Our press shop customers need a floor-mounted robot arm that lifts sheet steel blanks out of one press and lays them in the next.
The presses stand around the arm, so it works in oil mist and is hosed down.

1. Volume: 300 robots a year.
2. Payload: 130 kg, with its centre of mass 360 mm in front of the tool flange.
3. Reach: 3.1 m from the axis on which the arm turns to the centre of the wrist.
4. Part handling: the part can be set down in any attitude. The arm turns through a full 360° between its stops.
5. Speed: half a turn, start to stop, within 3 s, fully stretched and loaded. Three shifts a day.
6. Repeatability: 0.2 mm at the tool flange.
7. Tools: existing grippers bolt to a flange to ISO 9409-1 with a 160 mm bolt circle. Supply one gripper for steel blanks of 2,000 × 1,000 × 1 mm.
8. Foot: no larger than 1,400 × 900 mm. The bed plate has twelve M24 threads on an 800 mm circle, at 35°, 47.5° and 60° to either side of the long axis, front and rear.
9. Mass: at most 2,400 kg with gripper and blank, for the shop's crane.
10. Protection: IP67.
11. Supply: 400 V, and air at 6 bar. The control cabinet stands apart and isn't part of this request.
12. Service: the cables inside the arm can be changed with the robot on its bed plate.
13. Cost: works cost of no more than €45,000 without the cabinet.

The designer's answer:

## What the load does to each joint

Any attitude means six axes. The load's centre lies 560 mm from the wrist's centre: 130 × 9.81 × 0.56 = 714 Nm on axis 5, and on axis 4 when the wrist is bent sideways. At the elbow, stretched out, it is 130 × 9.81 × 2.065 = 2.6 kNm. With the forearm's own weight I estimate 4.65 kNm.

The links are 300 mm from axis 1 to the shoulder, 1,280 mm to the elbow, then 280 mm up and 1,505 mm out to the wrist.

## Main choices

| Question | Chosen | Alternative, and why it loses |
|---|---|---|
| Where the elbow's drive sits | At the shoulder, with a crank and rod | At the elbow: motor and reducer weigh 136 kg and add 136 × 9.81 × 1.28 = 1.7 kNm to the shoulder |
| What helps the shoulder | Spring cylinder | Counterweight: the same 5.7 kNm at 0.7 m takes 830 kg, which breaks the mass limit |
| Gearing of axis 4 | Three spur stages around a hollow tube | A second bought hollow reducer: compact, but works against the cost aim |
| Motors 5 and 6 | In the wrist | Behind the elbow: their shafts would fill the tube that the cables need |
| Gripper | Suction cups | Magnets: they can pull up two 1 mm sheets at once |

## A rod instead of a motor at the elbow

Crank and forearm tail are both 500 mm long and the rod matches the lower arm at 1,280 mm, so the forearm copies the crank's angle. The linkage may work only between 20° and 160°, because the rod's lever shrinks with the sine. At axis 3's peak the rod pulls 15,725 / (0.5 × sin 20°) = 92 kN. Its weakest section, across an eye, is (124 − 90) × 44 = about 1,500 mm² and sees about 62 MPa on average. The peak at the bore, and fatigue there, have still to be worked out.

## 600 kg at arm's length

Forearm, wrist, hose pack and load come to about 600 kg at the elbow: 600 × 9.81 × 1.28 = 7.5 kNm. The lower arm and the rod add about 1.4 kNm. The drive is rated at 6.29 kNm, so it needs help.

Two nested springs pull between a lug 288 mm above the shoulder and the elbow. From upright to 85° they are compressed by 295 mm. At 48 N/mm their force rises from 6 to 20 kN, which at a 285 mm lever gives 5.7 kNm. I estimate that the drive is left with 3.95 kNm at worst, with the arm near 55°.

The lower arm is a cast box with 13 mm walls. A 14 mm bulkhead with a window for the cables closes it at each fork, so it resists the twist when axis 1 accelerates.

## Six drives from two motor sizes

| Axis | Static need | Motor and ratio | Rated / peak, Nm |
|---|---|---|---|
| 1 | none | 40 Nm, 175:1 | 4,900 / 12,250 (reducer limits) |
| 2 | 3,950 Nm (estimate) | 40 Nm, 185:1 | 6,290 / 15,725 |
| 3 | 4,650 Nm (estimate) | 40 Nm, 185:1 | 6,290 / 15,725 |
| 4 | 714 Nm and the tilting unit | 9 Nm, 125:1 | 1,010 / 2,700 |
| 5 | 714 Nm and the tilting unit | 9 Nm, 181.5:1 | 1,225 / 3,060 (reducer limits) |
| 6 | none, load on its axis | 9 Nm, 81:1 | 615 / 1,650 |

Two motor sizes, and one reducer and one motor flange for both shoulder axes, serve the cost aim. The reducers' own bearings carry axes 1 and 6 and, with the help of ball bearings, axes 2, 3 and 5. The elbow has two taper roller bearings on 70 mm shafts, and the forearm tube has two more.

The gear flanks of axis 4 stay as hardened, which saves grinding but needs 0.12 to 0.16 mm of backlash. The last pinion therefore runs in eccentric seats. Turning them from outside, with the case shut, closes the last mesh to 0.02 mm and leaves about 2 arcmin at the tube.

## A full turn needs a stop that moves

A fixed stop takes its own width and the dog's out of the circle. Here a 44 mm pin swings in a vee in the base, and the frame's dog lays it against either flank. The hard stops lie 4° beyond each end of the full turn. Axes 2 and 3 end on cast pegs with polyurethane sleeves.

## Cables through the middle

The harness rises through a 118 mm bore in axis 1, passes between the crank's two sides into the hollow lower arm, crosses near the elbow's axis and enters the forearm tube through a 58 mm acetal liner. Motor currents run in loose single cores, which bear the twist. Clamps, and in the base a gland, hold the trunk on both sides of the moving joints. Split glands seal the base's board room and the wrist.

The tool's hose and cable run outside, on a carriage with 480 mm of stroke. A spring draws the slack back.

## Holding a thin sheet

Eight ribbed 80 mm cups hold 8 × 170 = 1,360 N. The blank weighs 15.7 kg, or 154 N. The cups sit on four cross bars under a 1,900 mm aluminium boom.

## What 300 a year asks of the pieces

Three hundred sets a year pay for patterns, and castings give closed, curved boxes that would take much welding and stress relief in plate.

| Pieces | Material | Process and what it asks |
|---|---|---|
| Base, frame, arms, crank, rod, housings, motor flanges | Ductile iron | Sand casting, then machining: 1.2° draft, 3 mm stock, openings for cores |
| Gear and wrist covers | Aluminium A356 | Sand casting; joint face and seats machined |
| Gears and pinion shafts | 16MnCr5 | Turned, hobbed, case-hardened; seats ground |
| Crank journals, pins, elbow shafts, tool flange | 42CrMo4 | Turned; mating seats in one chucking where possible |
| Lids, tray, box, brackets | Sheet steel | Laser-cut, bent where needed |
| Liners, rod seal rings | Acetal | Turned |
| Balancer | S355; 42CrMo4 rod; spring steel | Sawn, turned, welded; coiled springs |
| Gripper beams and blocks | Aluminium 6061, 6063 | Sawn, drilled, tapped |

Motors, reducers, bearings, seals, clamps, glands, valves and cups are bought.

## Building it and getting back in

1. Screw reducer 1 under the frame and lower both over the cable sleeve on to the base.
2. Push the crank sideways into the lower arm. Hang the pair between the frame's cheeks, then fit reducers and motors.
3. Build the forearm on a bench, hang it in the fork, and pin the rod.
4. Draw in the harness from the base's open lid, then close glands and clamps.
5. Fit the balancer. Two screws hold its springs back meanwhile.
6. Add wrist, hose pack and gripper, and fill with oil.

With the wrist taken off, a worn harness leaves the same way, through the lid and a 100 mm port.

## Check against the brief

| Target | Verdict |
|---|---|
| 130 kg at 360 mm | Met on static torque: axis 4 has 1,010 − 714 = 296 Nm left for the tilting unit, enough for 150 kg at the flange, far more than it weighs; fatigue over three shifts to be tested |
| 3.1 m reach | Met: with the linkage at 160° the line from shoulder over elbow to wrist stays bent by 9.5°, and the wrist is 1,531 mm from the elbow, so 300 + √(1,280² + 1,531² + 2 × 1,280 × 1,531 × cos 9.5°) = 3,101 mm. A forearm of 1,500 mm would fall 4 mm short |
| Any attitude | Missed in part: axis 5 bends 120° either way, so the tool can't point within 60° of straight back along the forearm. The supplied gripper clears the arm over axis 5's full range only with its boom crosswise. Question to the buyer: does any press need the attitudes this rules out? |
| 360° turn | Met with the bare stop pin, with 4° to spare at each end; to be checked again with the buffer and the wider vee |
| Half turn in 3 s | To be tested. With an estimated 5,000 kg m², 12,250 / 5,000 = 2.45 rad/s², which at 110°/s gives 2.4 s. But 12,250 Nm is 2.5 times the reducer's rated torque, so its life and the motor's heat over three shifts must be calculated before release |
| 0.2 mm | To be tested; 2 arcmin on axis 4 alone moves the flange 0.12 mm when it points sideways |
| Flange, bed plate | Met: eleven M12 threads and a 12 mm dowel hole on a 160 mm circle; twelve holes for M24 on 800 mm, at 35°, 47.5° and 60° |
| Blank | Lifting met: 1,360 N against 154 N. Grip in a fast turn missed: at 110°/s the sheet pulls sideways with 15.7 × 1.92² × 3.1 = 179 N, and as braking starts 15.7 × 2.45 × 3.1 = 119 N acts across that, 215 N together. Tilted so that its weight pulls along it too, the sheet slides with √(215² + 154²) = 264 N, held only by friction, which for smooth cups, at about 0.1 on oily sheet, gives 0.1 × 1,360 = 136 N. The cups are therefore ribbed for oily sheet, but at twice these 264 N eight of them need a friction of 528 / 1,360 = 0.39. A test must show what they reach, and so how many it takes. The ejector's non-return valve keeps the vacuum if the air fails, and its release valve, shut without current, lets the sheet go |
| Foot | Met: 1,206 × 798 mm, of 1,400 × 900 mm allowed |
| 2,400 kg | Met on estimate: 1,965 kg budgeted, perhaps 2,130 kg as cast |
| IP67 | Seals and glands to be tested. An IP54 fan on motor 1 wouldn't stand the hose, so fan, valves, ejector and motors 1 to 4 are bought to IP67, at a higher price. Motors 5 and 6 have open sockets and sit behind the wrist's seals |
| 400 V, 6 bar | Met for 400 V, for which all six motors are bought. The air filter takes 10 bar; valves, ejector and hoses must be ordered for 6 bar |
| Cable change in place | Provided for; to be tried on the first robot |
| €45,000 | Not costed: prices of the bought parts and the cost of castings and machining must be added up before release. Shared motors, reducers and flanges, unground gear flanks and castings serve it |

Two more weak spots remain. Axis 3 has its whole range only with axis 2 at 50°, so the customers' press layouts have to be checked against the range that is left elsewhere. The stop pin of axis 1 has no buffer, so a full-speed overrun, about 9 kJ, would bend it. The frame's dog needs a buffer that takes this energy and the motor's push. The 4° to spare are only 23 mm at the pin's 325 mm radius, and 9,000 / 0.023 = 390 kN is far more than it bears, so the vee must open wider to keep the full turn; the buffer's stroke and the pin's size have to be worked out.

## Sheets that may slide and a bare stop pin

The model that follows has eight ribbed cups, though the test may ask for more, and a stop pin without the buffer and the wider vee. Both hold up its release, because a flung sheet or an overrunning arm can kill.

design.py (build123d, millimetres) builds the pieces and their assembly, and ends with product, the parts list, where each made piece names the folder of its shop programs. Its other words: bodies: what moves as one, the first standing still; joins: how the copies of a body hold; joints: a tree, each at 0 in the pose drawn; loops: pins that close a linkage; couples: gears, screws, belts and cables; followers: pushed along until they touch; springs: their two ends; order: each copy with the way it comes from, and how far; show: about six seconds of the product at work; stands: false if it is held, hung or bolted down; mounted: what a wall, door or bench holds; pushed: stays until it is moved on; part_of: the larger machine; yearly: how many are made in a year; spec: the ratings, loads, sizes and flows of such a product; drives: what moves each axis; tools: tool points with their payload; harnesses: wires and cables with their ends, holds and runs, cut to length. Part 1 of 5:

FILE: design.py
"""Six-axis parallel-rod press-tending robot, 130 kg at 3.1 m, with its dress pack and suction frame."""

import functools
import math
from collections import defaultdict, namedtuple

from build123d import *


# ---------------------------------------------------------------- axes and links
SHOULDER_X, SHOULDER_Z = 300, 815
LOWER_ARM, CRANK_ARM = 1280, 500
TUBE_RISE, FOREARM, FLANGE_REACH = 280, 1505, 200
AXIS_1, AXIS_2, AXIS_3, AXIS_6 = 5, 36.5, 21, 12
AXIS_5 = 90 - AXIS_3

BASE = Rot(0, 0, -AXIS_1)
FRAME = Location()
SHOULDER = Pos(SHOULDER_X, 0, SHOULDER_Z)
LOWER = SHOULDER * Rot(0, AXIS_2, 0)
CRANK = SHOULDER * Rot(0, AXIS_3, 0)
ROD = CRANK * Pos(-CRANK_ARM, 0, 0) * Rot(0, AXIS_2 - AXIS_3, 0)
UPPER = LOWER * Pos(0, 0, LOWER_ARM) * Rot(0, AXIS_3 - AXIS_2, 0)
TUBE = UPPER * Pos(0, 0, TUBE_RISE)
WRIST = TUBE * Pos(FOREARM, 0, 0)
TILT = WRIST * Rot(0, AXIS_5, 0)
TOOL = TILT * Pos(FLANGE_REACH, 0, 0) * Rot(0, -90, 0) * Rot(0, 0, -AXIS_6)

# ---------------------------------------------------------------- shop sizes
DRAFT, STOCK = 1.2, 3  # sand castings: degrees, and metal left on faces to be machined
TIGHT, PRESS, FIRM = 0.09, 0.05, 0.03  # interference of large, middling and small press fits
SEAT, SNUG, SLIP = 0.02, 0.01, -0.04  # on a shaft's diameter: under a bearing, under a small one, a pilot
PILOT_PLAY = 0.12  # more, where a large pilot enters a milled bore
FLOAT = 0.02  # on a bore in which a bearing's outer ring or a close pilot slides
PITCH = {3: 0.5, 4: 0.7, 5: 0.8, 6: 1, 8: 1.25, 10: 1.5, 12: 1.75, 16: 2}
CLEAR = {3: 3.4, 4: 4.5, 5: 5.5, 6: 6.6, 8: 9, 10: 11, 12: 13.5, 16: 17.5}
HEAD = {3: 5.5, 4: 7, 5: 8.5, 6: 10, 8: 13, 10: 16, 12: 18, 16: 24}  # ISO 4762
LARGEST_DRILL = 25
DOWEL_TRAVEL = 0.5  # each way, of a dowel in its slot
TOOLING_HOLE = 9  # castings are screwed to the machine's table through these
UP = (Align.CENTER, Align.CENTER, Align.MIN)
DOWN = (Align.CENTER, Align.CENTER, Align.MAX)


# ---------------------------------------------------------------- outlines and bodies
# An outline is a list of circles (u, v, r), anticlockwise, joined by their tangents; r < 0 is a hollow corner.
# Seen along X, (u, v) are (y, z); along Y, (x, z); along Z, (x, y).
def polar(r, angle, about=(0, 0)):
    return about[0] + r * math.cos(math.radians(angle)), about[1] + r * math.sin(math.radians(angle))


def ring(r, count, about=(0, 0), first=None):
    return [polar(r, (180 / count if first is None else first) + 360 * k / count, about) for k in range(count)]


def grid(us, vs):
    return [(u, v) for u in us for v in vs]


def disc(d, at=(0, 0)):
    return [(*at, d / 2)]


def grown(outline, by):
    return [(u, v, r + by) for u, v, r in outline]


def corners(*points):
    """The outline of a polygon whose corners (u, v, r) are rounded."""
    if sum(a[0] * b[1] - a[1] * b[0] for a, b in zip(points, points[1:] + points[:1])) < 0:
        points = points[::-1]
    outline = []
    for before, (u, v, r), after in zip(points[-1:] + points[:-1], points, points[1:] + points[:1]):
        a, b = (Vector(p[0] - u, p[1] - v).normalized() for p in (before, after))
        centre = Vector(u, v) + (a + b) * (r / abs(a.cross(b).Z))
        outline.append((centre.X, centre.Y, math.copysign(r, b.cross(a).Z)))
    return outline


def oblong(u0, u1, v0, v1, r):
    return [(u0 + r, v0 + r, r), (u1 - r, v0 + r, r), (u1 - r, v1 - r, r), (u0 + r, v1 - r, r)]


def mirrored(*half):
    """A polygon that is symmetric about v = 0, from the corners of one half."""
    return corners(*half, *[(u, -v, r) for u, v, r in half[::-1] if v])


def spans(outline):
    """For each circle: its radius, the start, middle and end of its arc, and the end of the tangent that follows."""
    pairs = list(zip(outline, outline[1:] + outline[:1]))
    normals = [math.degrees(math.atan2(b[1] - a[1], b[0] - a[0]) - math.acos((a[2] - b[2]) / math.dist(a[:2], b[:2]))) for a, b in pairs]
    for (a, b), enter, leave in zip(pairs, normals[-1:] + normals, normals):
        turn = (leave - enter) % 360 if a[2] > 0 else -((enter - leave) % 360)
        yield a[2], polar(a[2], enter, a), polar(a[2], enter + turn / 2, a), polar(a[2], leave, a), polar(b[2], leave, b)


def sketch(outline):
    if len(outline) == 1:
        return Face(Wire.make_circle(outline[0][2], Plane(origin=outline[0][:2])))
    edges = []
    for r, start, middle, end, onward in spans(outline):
        edges += [Edge.make_three_point_arc(start, middle, end)] if r else []
        edges.append(Edge.make_line(end, onward))
    return Face(Wire(edges))


def plane(axis, level):
    return {"X": Plane.YZ.offset(level), "Y": Plane.XZ.offset(-level), "Z": Plane.XY.offset(level)}[axis]


def sense(side):
    return 1 if side[0] == "+" else -1


def on(frame, side, level, at=(0, 0), spin=0):
    """A place on a face of a link: its z points out of that side."""
    face = plane(side[1], level)
    out = [sense(side) * (axis == side[1]) for axis in "XYZ"]
    return frame * Plane(face.from_local_coords(at), face.x_dir, out).location * Rot(0, 0, spin)


def block(axis, outline, start, end, edge=0, draft=0):
    """An outline extruded along an axis, with draft, and its far edge rounded."""
    with BuildPart(mode=Mode.PRIVATE) as part:
        extrude(sketch(outline), abs(end - start), taper=draft)
        if edge:
            fillet(part.faces().sort_by(Axis.Z)[-1].edges(), edge)
    solid = part.solid() if (end > start) != (axis == "Y") else part.solid().mirror(Plane.XY)
    return solid.moved(plane(axis, start).location)


def lump(outline, near, far, edge, axis="Y"):
    """A cast body, drafted both ways from the parting."""
    return block(axis, outline, 0, near, edge, DRAFT) + block(axis, outline, 0, far, edge, DRAFT)


def spun(points, at=Location()):
    """A half section of points (r, z), revolved."""
    return Solid.revolve(Face(Wire.make_polygon([(r, 0, z) for r, z in points])), 360, Axis.Z).moved(at)


def sculpted(rows, wall=0, at=Location()):
    """A limb lofted along z through rows (z, rear, front, near, far, corner radius), drafted from y = 0; with wall, the room in it."""
    sections, slope = [], math.tan(math.radians(2 * DRAFT))
    for z, x0, x1, y0, y1, r in rows:
        x0, x1, y0, y1, r = x0 + wall, x1 - wall, y0 + wall, y1 - wall, r - wall
        outline = corners((x0, 0, 0), (x0 - y0 * slope, y0, r), (x1 + y0 * slope, y0, r), (x1, 0, 0), (x1 - y1 * slope, y1, r), (x0 + y1 * slope, y1, r))
        sections.append(sketch(outline).outer_wire().moved(Pos(0, 0, z)))
    return Solid.make_loft(sections).moved(at)


# ---------------------------------------------------------------- machined features
# side is where the tool comes from; floor, top and level are coordinates along that axis.
Milled = namedtuple("Milled", "what side outline floor top lead", defaults=[0])
Drilled = namedtuple("Drilled", "what side level spots d depth thread pitch thread_depth reamed cone", defaults=[0, 0, 0, False, 0.36])


def faced(what, side, outline, level, stock=STOCK + 1):
    return Milled(what, side, outline, level, level + sense(side) * stock)


def bored(what, side, d, at, top, floor, lead=1):
    return Milled(what, side, disc(d, at), floor, top, lead)


def lead_in(side, d, at, top):
    """The chamfer at the far mouth of a bore that is cut from the other side."""
    return bored("far mouth", side, d, at, top, top - sense(side) * 6)


def tapped(what, side, level, spots, m, depth, pitch=None, drill_depth=None):
    pitch = pitch or PITCH[m]
    return Drilled(what, side, level, spots, round(m - pitch + 0.001, 1), drill_depth or depth + 2 * pitch, m, pitch, depth)


def reamed(what, side, level, spots, d, depth):
    return Drilled(what, side, level, spots, d, depth, reamed=True)


def dowel_seats(side, level, spots, d, depth):
    """In the piece that goes on over two dowels: a reamed hole locates it, and a slot that points at the hole clocks it"""
    hole, slot = spots
    toward = math.degrees(math.atan2(hole[1] - slot[1], hole[0] - slot[0]))
    ends = [(*polar(s * DOWEL_TRAVEL, toward, slot), (d + FLOAT) / 2) for s in (-1, 1)]
    return [reamed("dowel", side, level, [hole], d, depth), Milled("dowel slot", side, ends, level - sense(side) * depth, level)]


def oil_port(what, side, level, spots, drill_depth):
    """For a taper plug M12 x 1.5."""
    return tapped(what, side, level, spots, 12, 12, 1.5, drill_depth)


def calibration(side, level, at, d, depth):
    """Both links of an axis have one; a gauge pin that enters both fixes the angle at which the resolver is zeroed"""
    return reamed("calibration hole", side, level, [at], d, depth)


def cutters(feature):
    if isinstance(feature, Drilled):
        r, depth = feature.d / 2, feature.depth
        mouth = [(r, -feature.thread_depth), (feature.thread / 2, -feature.thread_depth), (feature.thread / 2, 1)] if feature.thread else [(r, 1)]
        return [spun([(0, -depth - feature.cone * r * (feature.d <= LARGEST_DRILL)), (r, -depth), *mouth, (0, 1)], on(FRAME, feature.side, feature.level, at)) for at in feature.spots]
    if feature.lead:
        (*at, r), depth, lead = feature.outline[0], abs(feature.top - feature.floor), feature.lead
        return [spun([(0, -depth), (r, -depth), (r, -lead), (r + lead + 0.2, 0.2), (0, 0.2)], on(FRAME, feature.side, feature.top, tuple(at)))]
    return [block(feature.side[1], feature.outline, feature.floor, feature.top)]


def cut(*solids):
    add(list(solids), mode=Mode.SUBTRACT, clean=False)


def machine(features):
    if features:
        cut(*[solid for feature in features for solid in cutters(feature)])


def threads(*features):
    return [{"male": False, "d": f.thread, "pitch": f.pitch, "from": point(on(FRAME, f.side, f.level, at)), "to": point(on(FRAME, f.side, f.level, at), 0, 0, -f.thread_depth)}
            for f in features if isinstance(f, Drilled) and f.thread for at in f.spots]


def thread(male, d, pitch, start, end):
    return {"male": male, "d": d, "pitch": pitch, "from": [0, 0, start], "to": [0, 0, end]}


def point(frame, x=0, y=0, z=0):
    return [round(v, 3) for v in (frame * Pos(x, y, z)).position]


def way(frame, x=0, y=0, z=1):
    return [round(v, 7) for v in ((frame * Pos(x, y, z)).position - frame.position).normalized()]


# ---------------------------------------------------------------- turned pieces, gears, sheet
# Turned: z of the first end, then steps (diameter, z of its end) outside and inside; a thread is (d, pitch, from, to).
Turned = namedtuple("Turned", "start outside inside lead threads features", defaults=[(), 1, (), ()])
Gear = namedtuple("Gear", "module teeth start end backlash")
Sheet = namedtuple("Sheet", "thickness outline openings features bends", defaults=[(), (), ()])
Key = namedtuple("Key", "width height in_shaft in_hub")  # DIN 6885, by the bore; the hollow arm tube takes a small one
KEYS = {17: Key(5, 5, 3, 2.3), 20: Key(6, 6, 3.5, 2.8), 22: Key(6, 6, 3.5, 2.8), 30: Key(8, 7, 4, 3.3), 32: Key(10, 8, 5, 3.3), 112: Key(12, 8, 5, 3.3)}
BEND_K = 0.38


def stepped(start, steps, lead, out):
    """Points (r, z) along the steps, with each outer corner chamfered, except at a groove."""
    radii, ends = [d / 2 for d, _ in steps], [start] + [z for _, z in steps]
    high = [out * r for r in radii]
    groove = [0 < k < len(high) - 1 and h < min(max(high[:k]), max(high[k + 1:])) for k, h in enumerate(high)]
    points = []
    for k, r in enumerate(radii):
        drop = [1e3 if not 0 <= n < len(radii) else 0 if groove[n] else high[k] - high[n] for n in (k - 1, k + 1)]
        a, b = (min(lead, d / 2, (ends[k + 1] - ends[k]) / 3) if d > 0 and r else 0 for d in drop)
        points += [(r - out * a, ends[k])] + [(r, ends[k] + a)] * (a > 0) + [(r, ends[k + 1] - b)] * (b > 0) + [(r - out * b, ends[k + 1])]
    return points


def turned(sizes):
    inside = stepped(sizes.start, sizes.inside or [(0, sizes.outside[-1][1])], sizes.lead, -1)
    with BuildPart(mode=Mode.PRIVATE) as piece:
        with BuildSketch(Plane.XZ):
            Polygon(*stepped(sizes.start, sizes.outside, sizes.lead, 1), *inside[::-1], align=None)
        revolve(axis=Axis.Z)
        machine(sizes.features)
    return piece.part


def tip(gear):
    return gear.module * (gear.teeth + 2)


def tooth_gaps(gear):
    """What the hob takes away: 20 degree involute teeth, one of them on +x."""
    pitch, angle = gear.module * gear.teeth / 2, math.radians(20)
    base, root, over = pitch * math.cos(angle), pitch - 1.25 * gear.module, pitch + 1.1 * gear.module

    def flank(r, k, hand):
        roll = math.acos(min(base / r, 1))
        half = (gear.module * math.pi - gear.backlash) / (4 * pitch) + math.tan(angle) - angle - math.tan(roll) + roll
        return polar(r, 360 * k / gear.teeth + hand * math.degrees(half))

    foot, edges = max(base, root), []
    radii = (foot, 0.6 * foot + 0.4 * over, over)
    for k in range(gear.teeth):
        edges += [Edge.make_three_point_arc(*[flank(r, k, hand) for r in radii]) for hand in (-1, 1)]
        edges += [Edge.make_line(flank(over, k, -1), flank(over, k, 1)), Edge.make_line(flank(root, k, 1), flank(root, k + 1, -1))]
        edges += [Edge.make_line(flank(root, k, hand), flank(foot, k, hand)) for hand in (-1, 1) if foot > root]
    return Solid.extrude(Face(Wire.make_circle(over + 1), [Wire(edges)]), (0, 0, gear.end - gear.start)).moved(Pos(0, 0, gear.start))


def keyway(bore, middle, length):
    """The seat of a key, on the +x side of a shaft."""
    r = KEYS[bore].width / 2
    return Milled("keyway", "+X", [(0, middle - length / 2 + r, r), (0, middle + length / 2 - r, r)], bore / 2 - KEYS[bore].in_shaft, bore / 2 + 1)


def hub_keyway(bore, start, end):
    half = KEYS[bore].width / 2
    return block("Z", oblong(0, bore / 2 + KEYS[bore].in_hub, -half, half, 0), start, end)


def fitted_key(bore, seat):
    """The key that a bought shaft comes with."""
    return block("X", seat.outline, seat.floor, seat.floor + KEYS[bore].height)


def geared(blank, gear, keyed=False):
    with BuildPart() as piece:
        add(turned(blank))
        cut(tooth_gaps(gear))
        if keyed:
            cut(hub_keyway(blank.inside[0][0], blank.start, blank.inside[0][1]))
    return piece.part


def meshed(angle, teeth, toward, mate):
    """The angle of the mate that lies in the direction toward, for a gear that stands at angle."""
    return toward + 180 - 180 / mate - (angle - toward) * teeth / mate


def bend_allowance(thickness, angle):
    return math.radians(abs(angle)) * thickness * (1 + BEND_K)


def folded(sheet):
    """The blank, with each flange bent up at an inner radius of one thickness. A flange lies right of its bend line (from, to, angle)."""
    t = sheet.thickness
    with BuildPart() as blank:
        extrude(sketch(sheet.outline), t)
        for opening in sheet.openings:
            extrude(sketch(opening), t, mode=Mode.SUBTRACT)
    with BuildPart() as piece:
        add(blank.part)
        flanges = []
        for start, end, angle in sheet.bends:
            length, zone = math.dist(start, end), bend_allowance(t, angle)
            line = Plane(end, Vector(start) - Vector(end), (0, 0, 1)).location * Pos(0, -zone / 2)
            flat = blank.part & Solid.make_box(length, 500, t).moved(line * Pos(0, zone))
            flanges += [s.moved(line * Pos(0, 0, 2 * t) * Rot(angle, 0, 0) * Pos(0, -zone, -2 * t) * line.inverse()) for s in flat.solids()]
            flanges.append(Solid.revolve(Plane.XZ * sketch(oblong(0, length, 0, t, 0)), angle, Axis((0, 0, 2 * t), (1, 0, 0))).moved(line))
            cut(Solid.make_box(length, 500, t).moved(line))
        if flanges:
            add(flanges)
        machine(sheet.features)
    return piece.part


def holes(d, spots):
    return [disc(d, at) for at in spots]


# ---------------------------------------------------------------- bought drives
Motor = namedtuple("Motor", "side length plate bolt square pilot shaft bore shank key draw_screw socket_z oring")
BIG = Motor(190, 290, 20, 12, 76, 160, 50, 32, 50, 40, (10, 80), 190, 170)  # axes 1 to 3: 40 N m, 100 N m peak
SMALL = Motor(110, 190, 12, 8, 46, 70, 28, 17, 30, 22, (5, 50), 28, 80)  # axes 4 to 6: 9 N m, 24 N m peak
CORD = 3  # of the O-rings, which their grooves squeeze by a fifth
# A pinion's keyed shank is pressed into the motor shaft, and a screw through it draws its shoulder against the shaft's end
SHAFT_OUT, DRAW_SEAT = 6, -10  # the shaft stands out so far; where that screw's head bears
SOCKET_X, SOCKET_Y = {BIG: 119, SMALL: 65}, {BIG: {"power": -28, "resolver": 24}, SMALL: {"power": -9.5, "resolver": 8.5}}
SEALED_SOCKET_X, SEALED_SOCKET_Z = 80, {"power": 60, "resolver": 100}  # of motor 4, which stands in the open
PLUG_POCKETS = {"power": (15, 11), "resolver": (17, 8)}  # Mini-Fit 2x3, Micro-Fit 2x5
FAN_SCREWS = tapped("fan screws", "-Y", -BIG.side / 2, grid((-48, 48), (97, 223)), 5, 10)


def face_groove(bore):
    """For an O-ring of that bore, in the face z = 0."""
    r = (bore + CORD) / 2
    return spun([(r - 2, -1), (r + 2, -1), (r + 2, 0.8 * CORD), (r - 2, 0.8 * CORD)])


def shank_keyway(motor):
    return keyway(motor.bore, motor.shank - 2 - motor.key / 2, motor.key)


def draw_thread(motor):
    m = motor.draw_screw[0]
    return tapped("draw screw", "-Z", motor.shank + 2, [(0, 0)], m, 2 * m + 2)


def draw_holes(motor, end):
    """In a pinion whose teeth end there."""
    m = motor.draw_screw[0]
    return [Drilled("draw screw", "+Z", motor.shank, [(0, 0)], CLEAR[m], motor.shank - DRAW_SEAT + 1), Drilled("screw seat", "-Z", end, [(0, 0)], HEAD[m] + 0.5, DRAW_SEAT - end, cone=0)]


def motor_bolts(motor, about=(0, 0)):
    return ring(motor.square * math.sqrt(2), 4, about)


def motor_section(motor):
    half = motor.side / 2
    with BuildSketch(mode=Mode.PRIVATE) as section:
        RectangleRounded(motor.side, motor.side, 0.12 * motor.side)
        with Locations(grid((-half, half), (-half, half))):
            Circle((half - motor.square) * math.sqrt(2) + motor.bolt + 1, mode=Mode.SUBTRACT)
    return section.sketch


def plug_pocket(kind, mouth):
    """The z of mouth points out of the socket, and its x away from the wall that bears it."""
    wide, high = PLUG_POCKETS[kind]
    return block("Z", oblong(-high / 2, high / 2, -wide / 2, wide / 2, 0), -10, 0).moved(mouth)


def tie_bridge(mouth):
    """On the wall before a socket, for the tie that relieves its plug."""
    return (block("Y", oblong(-11, -3, 17, 29, 1), -3, 3) - block("Y", oblong(-8.5, -5, 19.5, 26.5, 0), -3, 3)).moved(mouth)


def make_motor_housing(motor, sealed=False):
    """Flange on z = 0, shaft toward -z, sockets on the +x side: one for power and brake, one for the resolver."""
    half, length = motor.side / 2, motor.length
    with BuildPart() as housing:
        extrude(sketch(oblong(-half, half, -half, half, 0.12 * motor.side)), motor.plate)
        extrude(motor_section(motor), 0.86 * length)
        add(turned(Turned(-4, [(motor.pilot - SNUG, 2)])))
        cut(block("Z", disc(0.88 * motor.side), motor.plate + 4, 0.64 * length), block("Z", disc(0.8 * motor.side), 0.7 * length, length))
        cut(face_groove(motor.oring), block("Z", disc(motor.shaft + 0.1), -4, length), *[block("Z", disc(CLEAR[motor.bolt], at), 0, motor.plate) for at in motor_bolts(motor)])
        if motor is BIG:  # angled M40 and M23 sockets, which face the flange
            add(block("X", oblong(-52, 44, motor.socket_z + 10, motor.socket_z + 52, 5), half - 2, half + 46, 2))
            add([block("Z", disc(d, (SOCKET_X[motor], y)), motor.socket_z, motor.socket_z + 12) for d, y in zip((39, 27), SOCKET_Y[motor].values())])
            machine([FAN_SCREWS])
        elif sealed:  # straight M17 and M12 sockets
            add(block("X", oblong(-18, 18, 40, 118, 5), half - 2, half + 15, 2))
            add([block("X", disc(d, (0, z)), half, SEALED_SOCKET_X) for d, z in zip((19, 14), SEALED_SOCKET_Z.values())])
        else:  # inside the wrist, they face the rear
            add(block("X", oblong(-19, 19, motor.socket_z - 20, motor.socket_z, 2), half - 2, half + 18))
            for kind, y in SOCKET_Y[motor].items():
                cut(plug_pocket(kind, mouth := Pos(SOCKET_X[motor], y, motor.socket_z)))
                add(tie_bridge(mouth))
    return housing.part


def make_motor_cap(motor):
    start = 0.86 * motor.length
    with BuildPart() as cap:
        extrude(motor_section(motor).moved(Pos(0, 0, start)), motor.length - start)
        chamfer(cap.faces().sort_by(Axis.Z)[-1].edges(), motor.side / 30)
        chamfer(cap.faces().sort_by(Axis.Z)[0].edges(), 1)
        cut(block("Z", disc(0.5 * motor.side), start, motor.length - 5), block("Z", disc(0.4 * motor.side), motor.length - 1, motor.length))
        cut(*[block("Z", disc(motor.bolt, at), motor.length - 4, motor.length) for at in ring(0.4 * motor.side, 4)])
    return cap.part


def make_motor_stator(motor):
    side, start, end = motor.side, motor.plate + 6, 0.64 * motor.length - 2
    return turned(Turned(start, [(0.8 * side, start + 14), (0.88 * side, end - 14), (0.8 * side, end)], [(0.5 * side + 1.5, end)]))


def make_motor_rotor(motor):
    end = motor.length - 8
    with BuildPart() as rotor:
        add(turned(Turned(-SHAFT_OUT, [(motor.shaft, motor.plate + 4.1), (0.5 * motor.side, 0.64 * motor.length - 0.1), (motor.shaft, end)],
                          [(motor.bore, motor.shank + 2), (0, end)], 0.5, features=[draw_thread(motor)])))
        cut(hub_keyway(motor.bore, -SHAFT_OUT, motor.shank))
    return rotor.part


def make_motor_brake(motor):
    side, start, end = motor.side, 0.7 * motor.length, 0.85 * motor.length
    return turned(Turned(start, [(0.76 * side, start + 5), (0.6 * side, start + 10), (0.76 * side, end)], [(motor.shaft + 0.4, end)]))


def make_motor_resolver(motor):
    return turned(Turned(0.87 * motor.length, [(0.5 * motor.side, motor.length - 5)], [(motor.shaft + 1, motor.length - 5)]))


# Cycloidal reducers with their own main bearings. Output face on z = 0; sizes are diameters.
Reducer = namedtuple("Reducer", "length carrier case flange flange_z spigot pocket pinion case_bolt case_bolts bolt bolts face_rings")
REDUCER_1 = Reducer(145, 380, 444, 536, (72, 105), 200, 330, 170, 16, ring(245, 16), 16, ring(160, 12), [220, 280])
REDUCER_2 = Reducer(150, 300, 344, 395, (110, 138), 140, 204, 36, 12, ring(185, 16), 16, ring(125, 12), [215, 280])
REDUCER_5 = Reducer(72, 166, 186, 221, (30, 50), 60, 84, 16, 8, ring(102, 16), 12, ring(56, 8), [80, 132])
REDUCER_6 = Reducer(72, 144, 160, 191, (30, 50), 60, 84, 16, 8, ring(87.5, 12), 10, ring(61, 8), [])
SPIGOT, SPUR_POCKET, HOLLOW = 4, 16, 132
# The gauge pin of axis 6 goes through the tool flange and between two bolts of the reducer's case into the motor plate, with that axis at 15 degrees
GAUGE_6, GAUGE_6_ANGLE = (87.5, 0), 15
CENTRE_BEARINGS, OIL_WAY = (109, 210), (128, 0)  # of reducer 1: where its centre gear's bearings start, and the drain between its face rings
ANVIL_WAY = 168  # through its carrier: a tube backs the lower bearing's inner ring while the centre gear is pressed in


def oring_places(reducer):
    return reducer.flange_z[0] - 6, reducer.flange_z[1] + 6


def make_reducer_case(reducer):
    d, (low, high), (first, second) = reducer.case + SLIP, reducer.flange_z, oring_places(reducer)
    groove = reducer.case - 1.6 * CORD
    steps = [(d, first - 2), (groove, first + 2), (d, low), (reducer.flange, high), (d, second - 2), (groove, second + 2), (d, reducer.length)]
    bolts = Drilled("case bolts", "+Z", high, reducer.case_bolts, CLEAR[reducer.case_bolt], high - low)
    pin_hole = [Drilled("pin hole", "+Z", high, [GAUGE_6], 8, high - low)] * (reducer is REDUCER_6)
    return turned(Turned(7, steps, [(reducer.carrier + 0.2, low), (reducer.carrier + 6, high), (reducer.carrier + 0.2, reducer.length)], features=[bolts, *pin_hole]))


def carrier_taps(reducer):
    return tapped("output bolts", "-Z", 0, reducer.bolts, reducer.bolt, 2 * reducer.bolt)


def bolt_seat(reducer):
    return reducer.length - reducer.bolt - 2


def make_reducer_carrier(reducer, through=False, hollow=False):
    length, (low, high) = reducer.length, reducer.flange_z
    bolts = [Drilled("through bolts", "+Z", length, reducer.bolts, CLEAR[reducer.bolt], length),
             *[Milled("bolt seat", "+Z", disc(HEAD[reducer.bolt] + 2, at), bolt_seat(reducer), length) for at in reducer.bolts]]
    steps = [(reducer.spigot - SNUG, 0), (reducer.carrier, low + 0.1), (reducer.carrier + 5.5, high - 0.1), (reducer.carrier, length)]
    floor, seat = length - SPUR_POCKET, CENTRE_BEARINGS[0]
    inside = [(ANVIL_WAY, seat - 2), (178, seat), (housing_bore("61830"), floor)] if hollow else [(0, floor)]
    with BuildPart() as carrier:
        add(turned(Turned(-SPIGOT, steps, [*inside, (reducer.pocket, length)], features=bolts if through else [carrier_taps(reducer)])))
        machine([Drilled("oil way", "-Z", 0, [OIL_WAY], 10, floor), Drilled("drain of the bore", "-X", 0, [(0, 9)], 8, OIL_WAY[0])] * hollow)
        for bore in reducer.face_rings:
            cut(face_groove(bore))
    return carrier.part


def spur_gear(reducer):
    """Diameter of the gears on the eccentric shafts, and their distance from the axis."""
    d = (reducer.pocket - reducer.pinion) / 2 - 3
    return d, (d + reducer.pinion) / 2 + 0.4


def make_reducer_spur_gear(reducer):
    d = spur_gear(reducer)[0]
    return turned(Turned(0, [(d / 3, 2), (d, SPUR_POCKET - 3), (d / 3, SPUR_POCKET - 1)], lead=0.5))


def make_input_pinion(motor, reach, d, width, neck):
    """It ends reach before the motor's flange."""
    shank = motor.bore + (FIRM if motor is BIG else SNUG)
    with BuildPart() as pinion:
        add(turned(Turned(-reach, [(d, width - reach), (neck, -SHAFT_OUT), (shank, motor.shank)], lead=0.5, features=draw_holes(motor, -reach))))
        add(fitted_key(motor.bore, shank_keyway(motor)))
    return pinion.part


def make_oring(bore):
    with BuildPart() as seal:
        Torus((bore + CORD) / 2, CORD / 2)
    return seal.part


# ---------------------------------------------------------------- standard parts
Bearing = namedtuple("Bearing", "kind bore outside width")
BEARINGS = {"6316": Bearing("ball", 80, 170, 39), "6216": Bearing("ball", 80, 140, 26), "6012": Bearing("ball", 60, 95, 18),
            "6204": Bearing("ball", 20, 47, 14), "6203": Bearing("ball", 17, 40, 12), "61830": Bearing("ball", 150, 190, 20),
            "NJ205": Bearing("cylindrical roller", 25, 52, 15), "NJ203": Bearing("cylindrical roller", 17, 40, 12),
            "30214": Bearing("taper roller", 70, 125, 26.25), "32026": Bearing("taper roller", 130, 200, 45),
            "32024": Bearing("taper roller", 120, 180, 38), "22210": Bearing("spherical roller", 50, 90, 23)}


def housing_bore(number):
    """N7: it grips the outer ring."""
    outside = BEARINGS[number].outside
    return outside - (FIRM if outside > 60 else SNUG)


def raceway(bearing):
    """Pitch radius, size of the rolling elements, and their lean."""
    kind, bore, outside, _ = bearing
    return (bore + outside) / 4, (0.28 if kind == "ball" else 0.2) * (outside - bore), 14 * (kind == "taper roller")


def rollers(bearing):
    """The rolling elements."""
    kind, width, (pitch, size, lean) = bearing.kind, bearing.width, raceway(bearing)
    rows, count = (0.27, 0.73) if kind == "spherical roller" else (0.5,), int(3.8 * pitch / size)
    with BuildPart(mode=Mode.PRIVATE) as cage:
        with PolarLocations(pitch, count, start_angle=180 / count):
            with Locations(*[Pos(0, 0, row * width) * Rot(0, lean, 0) for row in rows]):
                if kind == "ball":
                    Sphere(size / 2)
                else:
                    Cylinder(size / 2, 0.66 * width / len(rows))
    return cage.part


def make_outer_ring(number):
    """That of an NJ bearing keeps the rollers between its ribs, and the inner ring slides out of them."""
    kind, _, outside, width = BEARINGS[number]
    pitch, size, lean = raceway(BEARINGS[number])
    top, slope = width * (0.8 if lean else 1), math.tan(math.radians(lean))
    race = pitch + (0.3 * size if kind == "ball" else 0.45 * size if kind == "cylindrical roller" else size / 2 / math.cos(math.radians(lean)) + 0.06)
    with BuildPart() as outer:
        add(spun([(race - slope * width / 2, 0), (outside / 2 - 1, 0), (outside / 2, 1), (outside / 2, top - 0.6), (outside / 2 - 0.6, top), (race + slope * (top - width / 2), top)]))
        if kind == "ball":
            with Locations((0, 0, width / 2)):
                Torus(pitch, size / 2 + 0.06, mode=Mode.SUBTRACT)
        if kind in ("spherical roller", "cylindrical roller"):  # the raceway closes in at both ends
            add([spun([(pitch, z), (race + 0.5, z), (race + 0.5, z + 0.1 * width), (pitch, z + 0.1 * width)]) for z in (0, 0.9 * width)])
        if kind == "cylindrical roller":
            add(rollers(BEARINGS[number]))
    return outer.part


def make_inner_ring(number):
    kind, bore, _, width = BEARINGS[number]
    pitch, size, lean = raceway(BEARINGS[number])
    low, slope = width * (0.08 if lean else 0), math.tan(math.radians(lean))
    race = pitch - (0.3 * size if kind == "ball" else size / 2 + 0.06 if kind == "cylindrical roller" else 0.45 * size)
    with BuildPart() as inner:
        add(spun([(bore / 2, low + 1), (bore / 2 + 1, low), (race + slope * (low - width / 2), low), (race + slope * width / 2, width), (bore / 2 + 1, width), (bore / 2, width - 1)]))
        if kind == "cylindrical roller":  # one rib, on the side of the shaft's shoulder
            add(spun([(race - 1, 0), (pitch - size / 4, 0), (pitch - size / 4, 0.165 * width), (race - 1, 0.165 * width)]))
        else:
            add(rollers(BEARINGS[number]))
    return inner.part


def make_shaft_seal(shaft, outside, width):
    r, rim = shaft / 2, outside / 2
    with BuildPart() as seal:
        add(spun([(r + 1, 0), (rim - 0.6, 0), (rim, 0.6), (rim, width - 0.6), (rim - 0.6, width), (rim - 2.5, width), (rim - 2.5, 2.5), (r + 3.5, 2.5), (r + 3.5, width - 1), (r + 1, width - 1), (r, width - 2), (r, width - 3.5)]))
    return seal.part


def make_end_cap(d):
    return turned(Turned(0, [(d, 8)], [(d - 6, 5.5), (0, 8)], 0.8))


def make_lock_nut(d, outside, width):
    with BuildPart() as nut:
        add(turned(Turned(0, [(outside - 7, 2), (outside, width)], [(d, width)], 0.5)))
        with PolarLocations(outside / 2, 4):
            Box(6, 8, 3 * width, mode=Mode.SUBTRACT)
    return nut.part


def make_cap_screw(m, length):
    with BuildPart() as screw:
        add(spun([(0, -length), (m / 2 - 0.4, -length), (m / 2, 0.4 - length), (m / 2, 0), (HEAD[m] / 2, 0), (HEAD[m] / 2, 0.9 * m), (HEAD[m] / 2 - 0.1 * m, m), (0, m)]))
        with BuildSketch(Plane.XY.offset(m)):
            RegularPolygon(0.46 * m, 6)
        extrude(amount=-0.55 * m, mode=Mode.SUBTRACT)
    return screw.part


def make_earth_screw():
    with BuildPart() as screw:
        add([make_cap_screw(6, 10).moved(Pos(0, 0, 0.7)), block("Z", disc(11), 0, 0.7)])
    return screw.part


def make_anchor_bolt():
    with BuildPart() as bolt:
        with BuildSketch():
            RegularPolygon(18, 6, major_radius=False)
        extrude(amount=15)
        add(turned(Turned(0, [(42, 15)], lead=2.5)), mode=Mode.INTERSECT)
        add(turned(Turned(-ANCHOR_SEAT - 4, [(24, 1)], lead=0.6)))  # without the 34 mm of thread that lie in the bed plate
    return bolt.part


def make_circlip(bore, outside, thickness):
    with BuildPart() as clip:
        add(make_sleeve(bore, outside, thickness))
        cut(block("Z", oblong(0, outside, -bore / 25, bore / 25, 0), 0, thickness))
    return clip.part


def make_screw_plug(sizes, across_flats):
    with BuildPart() as body:
        add(turned(sizes))
        with BuildSketch(Plane.XY.offset(sizes.outside[-1][1])):
            RegularPolygon(across_flats / 2, 6, major_radius=False)
        extrude(amount=-0.75 * across_flats, mode=Mode.SUBTRACT)
    return body.part


CLINCH_HOLE, CLINCH_BODY = {4: 5.4, 6: 8.7}, {4: (7.9, 2), 6: (11, 4)}


def make_clinch_nut(m):
    return turned(Turned(-0.9, [(CLINCH_HOLE[m], 0), CLINCH_BODY[m]], [(m, CLINCH_BODY[m][1])], 0))


def make_dowel(d, length):
    return turned(Turned(0, [(d, length)], lead=0.5))


def make_sleeve(bore, outside, length):
    return turned(Turned(0, [(outside, length)], [(bore, length)], 0.3))


def make_key(width, height, length):
    with BuildPart() as key:
        with BuildSketch():
            SlotOverall(length, width, rotation=90)
        extrude(amount=height)
    return key.part


# Split cable clamps after DIN 3015: foot on z = 0, the cable along y. Both halves and the insert are one solid
Clamp = namedtuple("Clamp", "bore rise half tapped")
CLAMPS = {"Elbow clamp": Clamp(20, 25, 20, False), "Arm clamp": Clamp(20, 60, 20, True), "Tube clamp": Clamp(12, 45, 16, False), "Deck clamp": Clamp(31, 75, 26, False),
          "Wrist clamp": Clamp(12, 52, 16, True), "Hose clamp": Clamp(38.5, 38, 28, False), "Hose guide": Clamp(48, 58, 29, False), "Spar clamp": Clamp(25, 20, 18, False)}


def clamp_top(clamp):
    return int(clamp.rise + clamp.bore / 2 + 5)


def clamp_screws(clamp):
    spots = [(-clamp.half, 0), (clamp.half, 0)]
    return tapped("screws", "-Z", 0, spots, 6, 18) if clamp.tapped else Drilled("screws", "-Z", 0, spots, CLEAR[6], clamp_top(clamp))


def make_clamp(name):
    clamp = CLAMPS[name]
    with BuildPart() as body:
        extrude(sketch(oblong(-clamp.half - 8, clamp.half + 8, -12, 12, 4)), clamp_top(clamp))
        cut(block("Y", disc(clamp.bore, (0, clamp.rise)), -12, 12))
        if name == "Hose guide":  # the conduit slides through it, and bends over its mouth
            fillet(body.faces().sort_by(Axis.Y)[-1].inner_wires()[0].edges(), 4)
        machine([clamp_screws(clamp)])
    return body.part


# Split multi-hole glands: four screws squeeze a rubber plug between two plates, so that it seals in its cored bore and on every single core and cable.
# Each of these has a hole of its own in the plug; the holes are drawn as one bore, a little under the cores' summed section, and plug, plates and screws as one solid
GLAND_LENGTH, GLAND_PLATE = 40, 4


def make_cable_gland(d, bore, rim):
    """It goes in toward -z. Its outer plate is rim across."""
    with BuildPart() as gland:
        add(turned(Turned(-GLAND_LENGTH, [(d - 3, GLAND_PLATE - GLAND_LENGTH), (d + 2, 0), (rim, GLAND_PLATE)], [(bore + 16, GLAND_PLATE - GLAND_LENGTH), (bore, 0), (bore + 16, GLAND_PLATE)])))
        add([make_cap_screw(6, GLAND_PLATE).moved(Pos(*at, GLAND_PLATE)) for at in ring(d / 2 - 12, 4)])
    return gland.part


# ---------------------------------------------------------------- base
FOOT_FRONT, FOOT_REAR, FOOT_HALF, BOX_HALF = 385, -821, 399, 232
BASE_UNDER, ANCHOR_SEAT, FOOT_TOP, BASE_TOP, LID_SEAT = 12, 102, 105, 190, 197
BASE_PARTING, BASE_BOLT_SEAT, BOX_CEILING, PANEL_X = BASE_UNDER - STOCK, 145, 180, -745
ANCHORS = [[(sx * u, sy * v) for u, v in (polar(400, a) for a in (35, 47.5, 60))] for sx, sy in grid((1, -1), (1, -1))]
FOOT_PLAN = mirrored((FOOT_FRONT, 140, 150), (365, 260, 60), (235, FOOT_HALF, 60), (-290, FOOT_HALF, 60), (-540, 180, 60))
CABLE_CHANNEL = [(0, 0, 197), (-695, 167, 30), (-695, -167, 30)]
# A cast partition shuts the board room off from the drained cable way. The harness goes in and out by the lid, its motor plugs through the port for the gland
PARTITION_X, PARTITION, PORT_D, PORT_Z = -465, 24, 100, 76
PARTITION_BACK = PARTITION_X - PARTITION / 2
PANEL_WINDOW = oblong(-168, 168, 42, 150, 15)
LID_WINDOW = oblong(-700, -480, -176, 176, 25)
LID_SCREWS = grid((-680, -590, -500), (-191, 191)) + grid((-715, -465), (-70, 70))
BOTTOM_SCREWS = grid((-690, -615, -540, PARTITION_X, -230, 0), (-206, 206)) + grid((-734, PARTITION_X), (-135, -45, 45, 135)) + [polar(206, -30), polar(206, 30)]
PANEL_SCREWS = grid((-185, 185), (32, 160)) + grid((-60, 60), (30, 163))
SLEEVE_D, SLEEVE_FOOT = 130, 155
GUIDES = [ANCHORS[0][1], ANCHORS[3][1]]
REAR_LUG, LUG_TOP, GAUGE_1_R = oblong(-390, -340, -70, 70, 16), 228, 360
# The stop pin of axis 1 swings in a vee. The frame's dog lays it against either flank, 4 degrees past each end of a whole turn
STOP_PIN_Y, STOP_PIVOT, STOP_PIN_D, STOP_LEAN, STOP_BOSS_FACE = 325, (0, 140), 44, 24, 376
STOP_BOSS = oblong(-95, 95, 275, STOP_BOSS_FACE + 2, 20)
STOP_PIN = Turned(-22, [(STOP_PIN_D, 225)], lead=3, features=[Drilled("pivot hole", "+Y", STOP_PIN_D / 2, [(0, 0)], 16.2, STOP_PIN_D + 1)])
EARTH_LEDGE, EARTH_SEAT, EARTH_POINTS = oblong(-680, -535, 143, 215, 12), 128, grid((-660, -625, -590, -555), (160,))
OIL_DRAIN_X, OIL_DRAIN_Z = 231, 177


def anchor_pad(three, r):
    return [(*three[0], r), (*three[2], r)]


BASE_CUTS = [
    *[faced("foot", "-Z", anchor_pad(three, 48), 0) for three in ANCHORS],
    faced("cover seat", "-Z", grown(CABLE_CHANNEL, 20), BASE_UNDER, 16),
    faced("bolt seat", "-Z", disc(356), BASE_BOLT_SEAT, 6),
    *[bored("guide sleeve seat", "-Z", 45, at, 0, 20) for at in GUIDES],
    tapped("cover screws", "-Z", BASE_UNDER, BOTTOM_SCREWS, 6, 14),
    faced("reducer seat", "+Z", disc(480), BASE_TOP, 12),
    faced("lid seat", "+Z", grown(LID_WINDOW, 29), LID_SEAT),
    *[faced("anchor seat", "+Z", anchor_pad(three, 38), ANCHOR_SEAT) for three in ANCHORS],
    *[bored("anchor hole", "-Z", 28, at, 0, ANCHOR_SEAT + 1, 0) for three in ANCHORS for at in three],
    bored("reducer pilot", "+Z", REDUCER_1.spigot + PILOT_PLAY, (0, 0), BASE_TOP, BASE_TOP - SPIGOT - 1),
    bored("sleeve seat", "+Z", SLEEVE_D, (0, 0), BASE_TOP - SPIGOT - 1, SLEEVE_FOOT),
    Drilled("reducer bolts", "+Z", BASE_TOP, REDUCER_1.bolts, CLEAR[16], 52),
    tapped("lid screws", "+Z", LID_SEAT, LID_SCREWS, 6, 12),
    *[faced("earth point", "+Z", disc(24, at), EARTH_SEAT) for at in EARTH_POINTS],
    tapped("earth screws", "+Z", EARTH_SEAT, EARTH_POINTS, 6, 11),
    calibration("+Z", LUG_TOP, (-GAUGE_1_R, 0), 10, 20),
    Drilled("oil way", "+Z", BASE_TOP, [OIL_WAY], 10, BASE_TOP - OIL_DRAIN_Z + 6),
    oil_port("oil drain", "+X", OIL_DRAIN_X, [(0, OIL_DRAIN_Z)], OIL_DRAIN_X - OIL_WAY[0]),
    Drilled("stop pin pivot", "+Y", STOP_BOSS_FACE, [STOP_PIVOT], 16, 101, reamed=True, cone=0.6),
    Drilled("stop pin drain", "+Z", STOP_PIVOT[1] - 32, [(0, STOP_PIN_Y)], 10, 26),
    *[tapped("transport holes", side, sense(side) * (FOOT_HALF - 1), [(0, 68)], 12, 26) for side in ("-Y", "+Y")],
    tapped("panel screws", "-X", PANEL_X, PANEL_SCREWS, 6, 13),
    Drilled("tooling holes", "+Z", FOOT_TOP + 8, [(x, s * y) for x, y in ((150, 355), (335, 178), (-402, 258), (-375, 285)) for s in (-1, 1)], TOOLING_HOLE, 36),
]


def base_body():
    with BuildPart() as body:
        add(block("Z", FOOT_PLAN, BASE_PARTING, FOOT_TOP, 8, DRAFT))
        add(block("Z", oblong(FOOT_REAR, -150, -BOX_HALF, BOX_HALF, 24), BASE_PARTING, LID_SEAT + STOCK, 14, DRAFT))
        cut(block("Y", corners((-450, 201, 0), (-140, 150, 0), (-140, 201, 0)), -300, 300))  # the box falls toward the neck
        loft([plane("Z", FOOT_TOP - 2) * sketch([(0, 0, 370), (-130, 0, 385)]), plane("Z", 168) * sketch([(0, 0, 240), (-78, 0, 249)])], ruled=True)
        add([block("Z", disc(464), 140, BASE_TOP + STOCK, 0, 2), block("Z", REAR_LUG, 160, LUG_TOP, 8, 5), block("Z", STOP_BOSS, 95, LUG_TOP, 6, 2)])
        add([block("Z", anchor_pad(three, 44), BASE_PARTING, -STOCK, 0, 5) for three in ANCHORS])
    return body.part


def base_cores():
    seats = [block("Z", anchor_pad(three, 54), 82, 190) for three in ANCHORS]
    with BuildPart() as room:  # cable channel and board room, open below, above and behind
        add(block("Z", CABLE_CHANNEL, BASE_PARTING, BASE_BOLT_SEAT - STOCK, 12, DRAFT))
        add(block("Z", oblong(-721, -440, -193, 193, 30), 100, BOX_CEILING, 12, DRAFT))
        add([block("Z", LID_WINDOW, 150, 240, 0, DRAFT), block("Z", CABLE_CHANNEL, BASE_PARTING, -40, 0, 3), block("X", PANEL_WINDOW, -760, -700), block("Z", disc(120), 130, 230, 0, DRAFT)])
        add(block("Y", corners((-470, 100, 0), (-470, 176, 0), (-430, 176, 40), (-250, 140, 0), (-250, 100, 0)), -180, 180))
        cut(*seats, block("Z", EARTH_LEDGE, EARTH_SEAT - 18, EARTH_SEAT + 1))
        cut(block("Z", oblong(PARTITION_BACK, PARTITION_BACK + PARTITION, -BOX_HALF, BOX_HALF, 0), BASE_PARTING, LID_SEAT),
            block("X", disc(PORT_D + 22, (0, PORT_Z)), PARTITION_X, PARTITION_BACK + GLAND_LENGTH, 3, 3))
        add(block("X", disc(PORT_D, (0, PORT_Z)), PARTITION_BACK - 5, PARTITION_BACK + GLAND_LENGTH + 5))
        add(block("X", oblong(-208, 208, -30, BOX_CEILING, 10), -860, PANEL_X))
        add(block("Y", corners((-860, -30, 0), (-748, -30, 0), (-821, 185, 0), (-860, 185, 0)), -260, 260))  # the hood's slanted sides
    with BuildPart() as pockets:
        add(block("Z", grown(FOOT_PLAN, -20), BASE_PARTING, FOOT_TOP - 18, 10, 2))
        loft([plane("Z", 84) * sketch([(0, 0, 345), (-110, 0, 350)]), plane("Z", 144) * sketch([(0, 0, 235), (-78, 0, 243)])], ruled=True)
        cut(block("Z", grown(CABLE_CHANNEL, 24), 150, 0, 0, DRAFT), *[block("Z", anchor_pad(three, 50), 0, 24) for three in ANCHORS])
        cut(*[block("Z", [(u, v, 29), (1.06 * u, 1.06 * v, 22)], 0, 150) for three in ANCHORS for u, v in three], *seats, block("Z", STOP_BOSS, 85, 150))
    vee = [(*STOP_PIVOT, STOP_PIN_D / 2), *[(*polar(130, 90 + s * STOP_LEAN, STOP_PIVOT), STOP_PIN_D / 2) for s in (-1, 1)]]
    with BuildPart() as stop_pocket:
        add([block("Y", outline, STOP_PIN_Y - 23, STOP_PIN_Y + 23) for outline in (vee, disc(68, STOP_PIVOT))])
    anchors = [block("Z", anchor_pad(three, 41), ANCHOR_SEAT + 2.5, 215, 0, DRAFT) + [block("Z", disc(22, at), -25, 110) for at in three] for three in ANCHORS]
    return [room.part, *[s for s in pockets.solids() if s.volume > 1e6], *anchors, stop_pocket.part]


def make_base():
    with BuildPart() as base:
        add(base_body())
        cut(*base_cores())
        machine(BASE_CUTS)
    return base.part


GASKET, COVER, PANEL = 1.5, 3, 4
FLOOR_Z = BASE_UNDER - GASKET
PANEL_IN, PANEL_OUT = PANEL_X - GASKET, PANEL_X - GASKET - PANEL
POWER_AT, SIGNAL_AT, USER_AT, AIR_AT, PLATE_EARTH_AT, BRAKE_BOARD_AT = (-70, 70), (-130, 122), (-75, 122), (-20, 122), (24, 70), (102, 96)
POWER_SCREWS, ROUND_SCREWS = grid((-65, 65), (-16, 16)), grid((-14, 14), (-14, 14))  # heavy-duty housing size 24B, and M23 flange
BOARD, STANDOFF = 1.6, 12
BRAKE_BOARD, MEASURING_BOARD = (110, 90), (160, 100)
MEASURING_BOARD_AT, BATTERY_AT, EARTH_AT = (-590, -125), (-560, 100), (-660, 90)
BUTTONS = grid((-30, 0, 30), (-22, 22))
BATTERY_SCREWS = [(0, -28), (0, 28)]
DRAIN_AT = (-250, 0)


def shifted(spots, by):
    return [(u + by[0], v + by[1]) for u, v in spots]


def board_holes(size):
    return grid((5 - size[0] / 2, size[0] / 2 - 5), (5 - size[1] / 2, size[1] / 2 - 5))


def gasket(cover, screws, *windows):
    return Sheet(GASKET, cover.outline, [*windows, *holes(CLEAR[6], screws)])


def partition_corners(s):
    """Of the cable way (s = 1) or of the board room."""
    return [(PARTITION_X + s * (PARTITION / 2 + 5), hand * s * (CABLE_CHANNEL[0][2] - 5), 5) for hand in (1, -1)]


BASE_LID = Sheet(COVER, grown(LID_WINDOW, 26), holes(CLEAR[6], LID_SCREWS))
BOTTOM_NUTS = {4: shifted(BATTERY_SCREWS, BATTERY_AT), 6: [EARTH_AT]}
BOTTOM_COVER = Sheet(COVER, grown(CABLE_CHANNEL, 18), [*holes(CLEAR[6], BOTTOM_SCREWS), disc(10, DRAIN_AT), *[disc(CLINCH_HOLE[m], at) for m, spots in BOTTOM_NUTS.items() for at in spots]],
                     [tapped("standoffs", "+Z", COVER, shifted(board_holes(MEASURING_BOARD), MEASURING_BOARD_AT), 3, 5)])
CONNECTOR_PLATE = Sheet(PANEL, oblong(-198, 198, 18, 175, 10),
                        [oblong(POWER_AT[0] - 56, POWER_AT[0] + 56, POWER_AT[1] - 17.5, POWER_AT[1] + 17.5, 3), *holes(24, [SIGNAL_AT, USER_AT]), *holes(CLEAR[6], PANEL_SCREWS), *holes(16, shifted(BUTTONS, BRAKE_BOARD_AT))], [
    tapped("sockets", "+Z", PANEL, shifted(POWER_SCREWS, POWER_AT) + shifted(ROUND_SCREWS, SIGNAL_AT) + shifted(ROUND_SCREWS, USER_AT), 4, 6),
    tapped("standoffs", "+Z", PANEL, shifted(board_holes(BRAKE_BOARD), BRAKE_BOARD_AT), 3, 6),
    tapped("earth screw", "+Z", PANEL, [PLATE_EARTH_AT], 6, 7),
    tapped("air inlet", "+Z", PANEL, [AIR_AT], 16, 7, 1)])
LID_GASKET = gasket(BASE_LID, LID_SCREWS, LID_WINDOW)
BOTTOM_GASKET = gasket(BOTTOM_COVER, BOTTOM_SCREWS, [CABLE_CHANNEL[0], *partition_corners(1)], [*CABLE_CHANNEL[1:], *partition_corners(-1)])
PANEL_GASKET = gasket(CONNECTOR_PLATE, PANEL_SCREWS, PANEL_WINDOW)
CABLE_SLEEVE = Turned(SLEEVE_FOOT, [(SLEEVE_D + TIGHT, 455)], [(118, 455)], 1.5)  # pressed in with retaining compound
GUIDE_SLEEVE = Turned(0, [(45 + PRESS, 20)], [(26, 20)])


def bare_board(size):
    with BuildPart() as board:
        Box(*size, BOARD, align=UP)
        with Locations(board_holes(size)):
            Hole(1.6)
    return board.part

def make_standoff(m, across_flats, length):
    with BuildPart() as standoff:
        with BuildSketch():
            RegularPolygon(across_flats / 2, 6, major_radius=False)
        extrude(amount=length)
        Cylinder(m / 2, 2 * m - 2, align=DOWN)
        cut(block("Z", disc(m), length - 3 * m + 2, length))
    return standoff.part


def make_power_socket():
    with BuildPart() as socket:
        add([block("Z", oblong(-70, 70, -22, 22, 4), 0, 5), block("Z", oblong(-58, 58, -21, 21, 5), 5, 29), block("Z", oblong(-55.5, 55.5, -17, 17, 3), -14, 0)])
        cut(block("Z", oblong(-55, 55, -18, 18, 3), 15, 29), *[block("Z", hole, 0, 5) for hole in holes(CLEAR[4], POWER_SCREWS)])
    return socket.part


def make_round_socket():
    with BuildPart() as socket:  # M23
        add([block("Z", oblong(-19, 19, -19, 19, 4), 0, 5), turned(Turned(-14, [(23, 24)], [(0, 10), (19, 24)], 0.5))])
        cut(*[block("Z", hole, 0, 5) for hole in holes(CLEAR[4], ROUND_SCREWS)])
    return socket.part


def make_fitting(d, length, bore):
    """Push-in fitting: its thread points to -z."""
    with BuildPart() as fitting:
        with BuildSketch():
            RegularPolygon(d / 2 + 2, 6, major_radius=False)
        extrude(amount=7)
        Cylinder(7, 18, align=UP)
        Cylinder(d / 2, length, align=DOWN)
        Hole(bore / 2)
    return fitting.part


def make_button_boot():
    return turned(Turned(-10.8, [(6, -5.5), (19, -PANEL), (16, 0), (21, 4)], [(0, -3), (13, 4)], 0.4))


def make_battery():
    with BuildPart() as pack:
        add([block("Z", oblong(-32, 32, -19, 19, 5), 0, 36, 3), block("Z", oblong(-10, 10, -35, 35, 3), 0, 5)])
        cut(*[block("Z", hole, 0, 5) for hole in holes(CLEAR[4], BATTERY_SCREWS)])
    return pack.part


# ---------------------------------------------------------------- turning frame
HUB = (SHOULDER_X, SHOULDER_Z)
SKIRT_Z, SKIRT_R, DECK_UNDER, DECK = BASE_TOP + REDUCER_1.flange_z[1], 295, 412, 460
CHEEK_IN, CHEEK_BOSS, CHEEK_WEB, CHEEK_OUT, OUTPUT_Y = 215, 280, 328, 355, 205
REDUCER_SEAT, FLANGE_SEAT = (OUTPUT_Y + z for z in REDUCER_2.flange_z)
NEAR_CHEEK = [(292, 828, 262), (-168, 1008, 46), (-168, 690, -160), (52, 464, 56), (395, 470, 62)]
FAR_CHEEK = [(*HUB, 248), (104, 464, 56), (385, 470, 62)]
DECK_PLAN = mirrored((-302, 0, 0), (-296, 150, 40), (-222, 322, 30), (160, 322, 0))
CHEEK_WINDOW = oblong(232, 332, 520, 590, 20)
MOTOR_1_AT = polar(230, 114)
BALANCER_LUG, LUG_FACE = (SHOULDER_X, SHOULDER_Z + 288), 272
REDUCER_BOSSES = {-1: disc(490, NEAR_CHEEK[0][:2]), 1: disc(464, HUB)}  # near and far: each runs out into the rim of its cheek
CRANK_STOPS, ARM_STOPS = [(245, 11), (268, 238)], [(245, 159), (268, -58)]  # radius and angle of the pegs that each meets past its range
STOP_D, STOP_FLARE, STOP_END, STOP_SLEEVE, STOP_ROOT, STOP_FOOT, STOP_RIB, STOP_HOLLOW = 80, 8, 156, 48, 265, 108, 32, 42
STOP_DOG, DOG_FACE = oblong(-35, 35, 315, 426, 8), -350
GAUGE_2, GAUGE_3 = polar(210, 42), polar(210, 180)  # about the shoulder, with axes 2 and 3 at 0
EAR_BUFFER, LIFTING_EYE, EAR_SEAT = (-174, 1010), (516, 896), -326
SKIRT_RIBS, SKIRT_RIB, RIB_FOOT = [(-180, 270), (-130, 298)], 18, 364  # x and reach in y; they end above the stop pin
DECK_CLAMP_X, DECK_PILLAR = 150, 50
DECK_PLUG, OIL_LEVEL_AT, SEAL_1_Z, CENTRE_BOSS = (-120, -135), (0, 402), 435, BASE_TOP + CENTRE_BEARINGS[1]


def shoulder_cuts(side):
    s = sense(side)
    return [bored("reducer flange seat", side, 400, HUB, s * CHEEK_OUT, s * REDUCER_SEAT),
            bored("reducer pilot", side, REDUCER_2.case + PILOT_PLAY, HUB, s * REDUCER_SEAT, s * (CHEEK_BOSS - 2)),
            tapped("reducer bolts", side, s * REDUCER_SEAT, shifted(REDUCER_2.case_bolts, HUB), 12, 24),
            tapped("fork lift holes", side, s * 322, [(-145, 436), (-40, 436)], 16, 30)]


FRAME_CUTS = [
    faced("reducer seat", "-Z", disc(570), SKIRT_Z),
    bored("reducer pilot", "-Z", REDUCER_1.case + PILOT_PLAY, (0, 0), SKIRT_Z, SKIRT_Z + 43),
    bored("centre gear bearing", "-Z", BEARINGS["61830"].outside + FLOAT, (0, 0), CENTRE_BOSS, CENTRE_BOSS + 20.2),
    tapped("reducer bolts", "-Z", SKIRT_Z, REDUCER_1.case_bolts, 16, 31),
    *shoulder_cuts("-Y"),
    faced("buffer seat", "-Y", disc(60, EAR_BUFFER), EAR_SEAT, 30),
    tapped("buffer", "-Y", EAR_SEAT, [EAR_BUFFER], 10, 31),
    *shoulder_cuts("+Y"),
    faced("balancer lug", "+Y", disc(88, BALANCER_LUG), LUG_FACE),
    bored("balancer pin", "+Y", 40, BALANCER_LUG, LUG_FACE, CHEEK_IN - 2),
    faced("motor seat", "+Z", oblong(MOTOR_1_AT[0] - 99, MOTOR_1_AT[0] + 99, MOTOR_1_AT[1] - 99, MOTOR_1_AT[1] + 99, 22), DECK, 12),
    faced("clamp seat", "+Z", oblong(DECK_CLAMP_X - 20, DECK_CLAMP_X + 20, -42, 42, 12), DECK, 12),
    faced("seal boss", "+Z", disc(180), DECK, 12),
    faced("plug seat", "+Z", disc(32, DECK_PLUG), DECK, 12),
    bored("motor pilot", "+Z", BIG.pilot - SLIP, MOTOR_1_AT, DECK, DECK - 5),
    bored("pinion way", "+Z", 60, MOTOR_1_AT, DECK - 5, 405, 0),
    bored("seal seat", "+Z", 160, (0, 0), DECK, SEAL_1_Z),
    tapped("motor bolts", "+Z", DECK, motor_bolts(BIG, MOTOR_1_AT), 12, 24),
    tapped("clamp screws", "+Z", DECK, grid((DECK_CLAMP_X,), (-26, 26)), 6, 13),
    tapped("oil plug", "+Z", DECK, [DECK_PLUG], 20, 18, 1.5, 48),
    oil_port("oil level", "+Y", SKIRT_R, [OIL_LEVEL_AT], 28),
    faced("lifting eye seat", "-Y", disc(50, LIFTING_EYE), EAR_SEAT, 30),
    tapped("lifting eye", "-Y", EAR_SEAT, [LIFTING_EYE], 20, 32, 2.5),
    calibration("+Z", DECK + 10, polar(GAUGE_1_R, 125), 10, 62),
    *[calibration(side, sense(side) * CHEEK_OUT, *shifted([at], HUB), 10, 80) for side, at in (("+Y", GAUGE_2), ("-Y", GAUGE_3))],
    Drilled("tooling holes", "+Z", 470, [(x, s * y) for x, y in ((340, 150), (400, 150), (-215, 262), (-275, 160)) for s in (-1, 1)], TOOLING_HOLE, 68),
    Drilled("tooling holes", "-Y", -CHEEK_OUT, [(-40, 960), (400, 550)], TOOLING_HOLE, 30),
    Drilled("tooling holes", "+Y", CHEEK_OUT, [(400, 550)], TOOLING_HOLE, 30),
]


def frame_body():
    with BuildPart() as body:
        add([block("Y", NEAR_CHEEK, 0, -CHEEK_OUT, 30, DRAFT), block("Y", FAR_CHEEK, 0, CHEEK_OUT, 24, DRAFT)])
        add([block("Y", [(*BALANCER_LUG, 48), (SHOULDER_X, 960, 120)], 0, LUG_FACE - 8, 5, DRAFT), block("Y", disc(68, BALANCER_LUG), 250, LUG_FACE + STOCK, 0, 3)])
        for (r, angle), s in ((CRANK_STOPS[0], -1), (ARM_STOPS[0], 1)):
            add(block("Y", [(*polar(r, angle, HUB), 58), (*polar(150, angle, HUB), 104)], 0, s * STOP_ROOT, 8, DRAFT))
        add(block("Y", STOP_DOG, -262, DOG_FACE, 4, DRAFT))
        add([block("Y", oblong(x - SKIRT_RIB / 2, x + SKIRT_RIB / 2, RIB_FOOT, DECK_UNDER + 16, 7), s * (reach - 50), s * reach, 4, DRAFT) for x, reach in SKIRT_RIBS for s in (-1, 1)])
        add(lump(oblong(-330, 200, DECK_UNDER - 2, DECK + 10, 12), -330, 330, 0) & block("Z", DECK_PLAN, 380, 480))
        add(spun([(0, SKIRT_Z - STOCK), (274, SKIRT_Z - STOCK), (276, 312), (SKIRT_R - 4, 322), (SKIRT_R, 330), (SKIRT_R, 430), (0, 430)]))
    return body.part


def stop_peg():
    with BuildPart(mode=Mode.PRIVATE) as peg:
        add([block("Z", disc(STOP_D), CHEEK_IN, STOP_END, 3), block("Z", disc(STOP_D + 2 * STOP_FLARE + 2), CHEEK_IN - 0.5, 240)])
        fillet(peg.edges().filter_by_position(Axis.Z, CHEEK_IN - 0.6, CHEEK_IN - 0.4).sort_by(SortBy.LENGTH)[0], STOP_FLARE)
    return peg.part
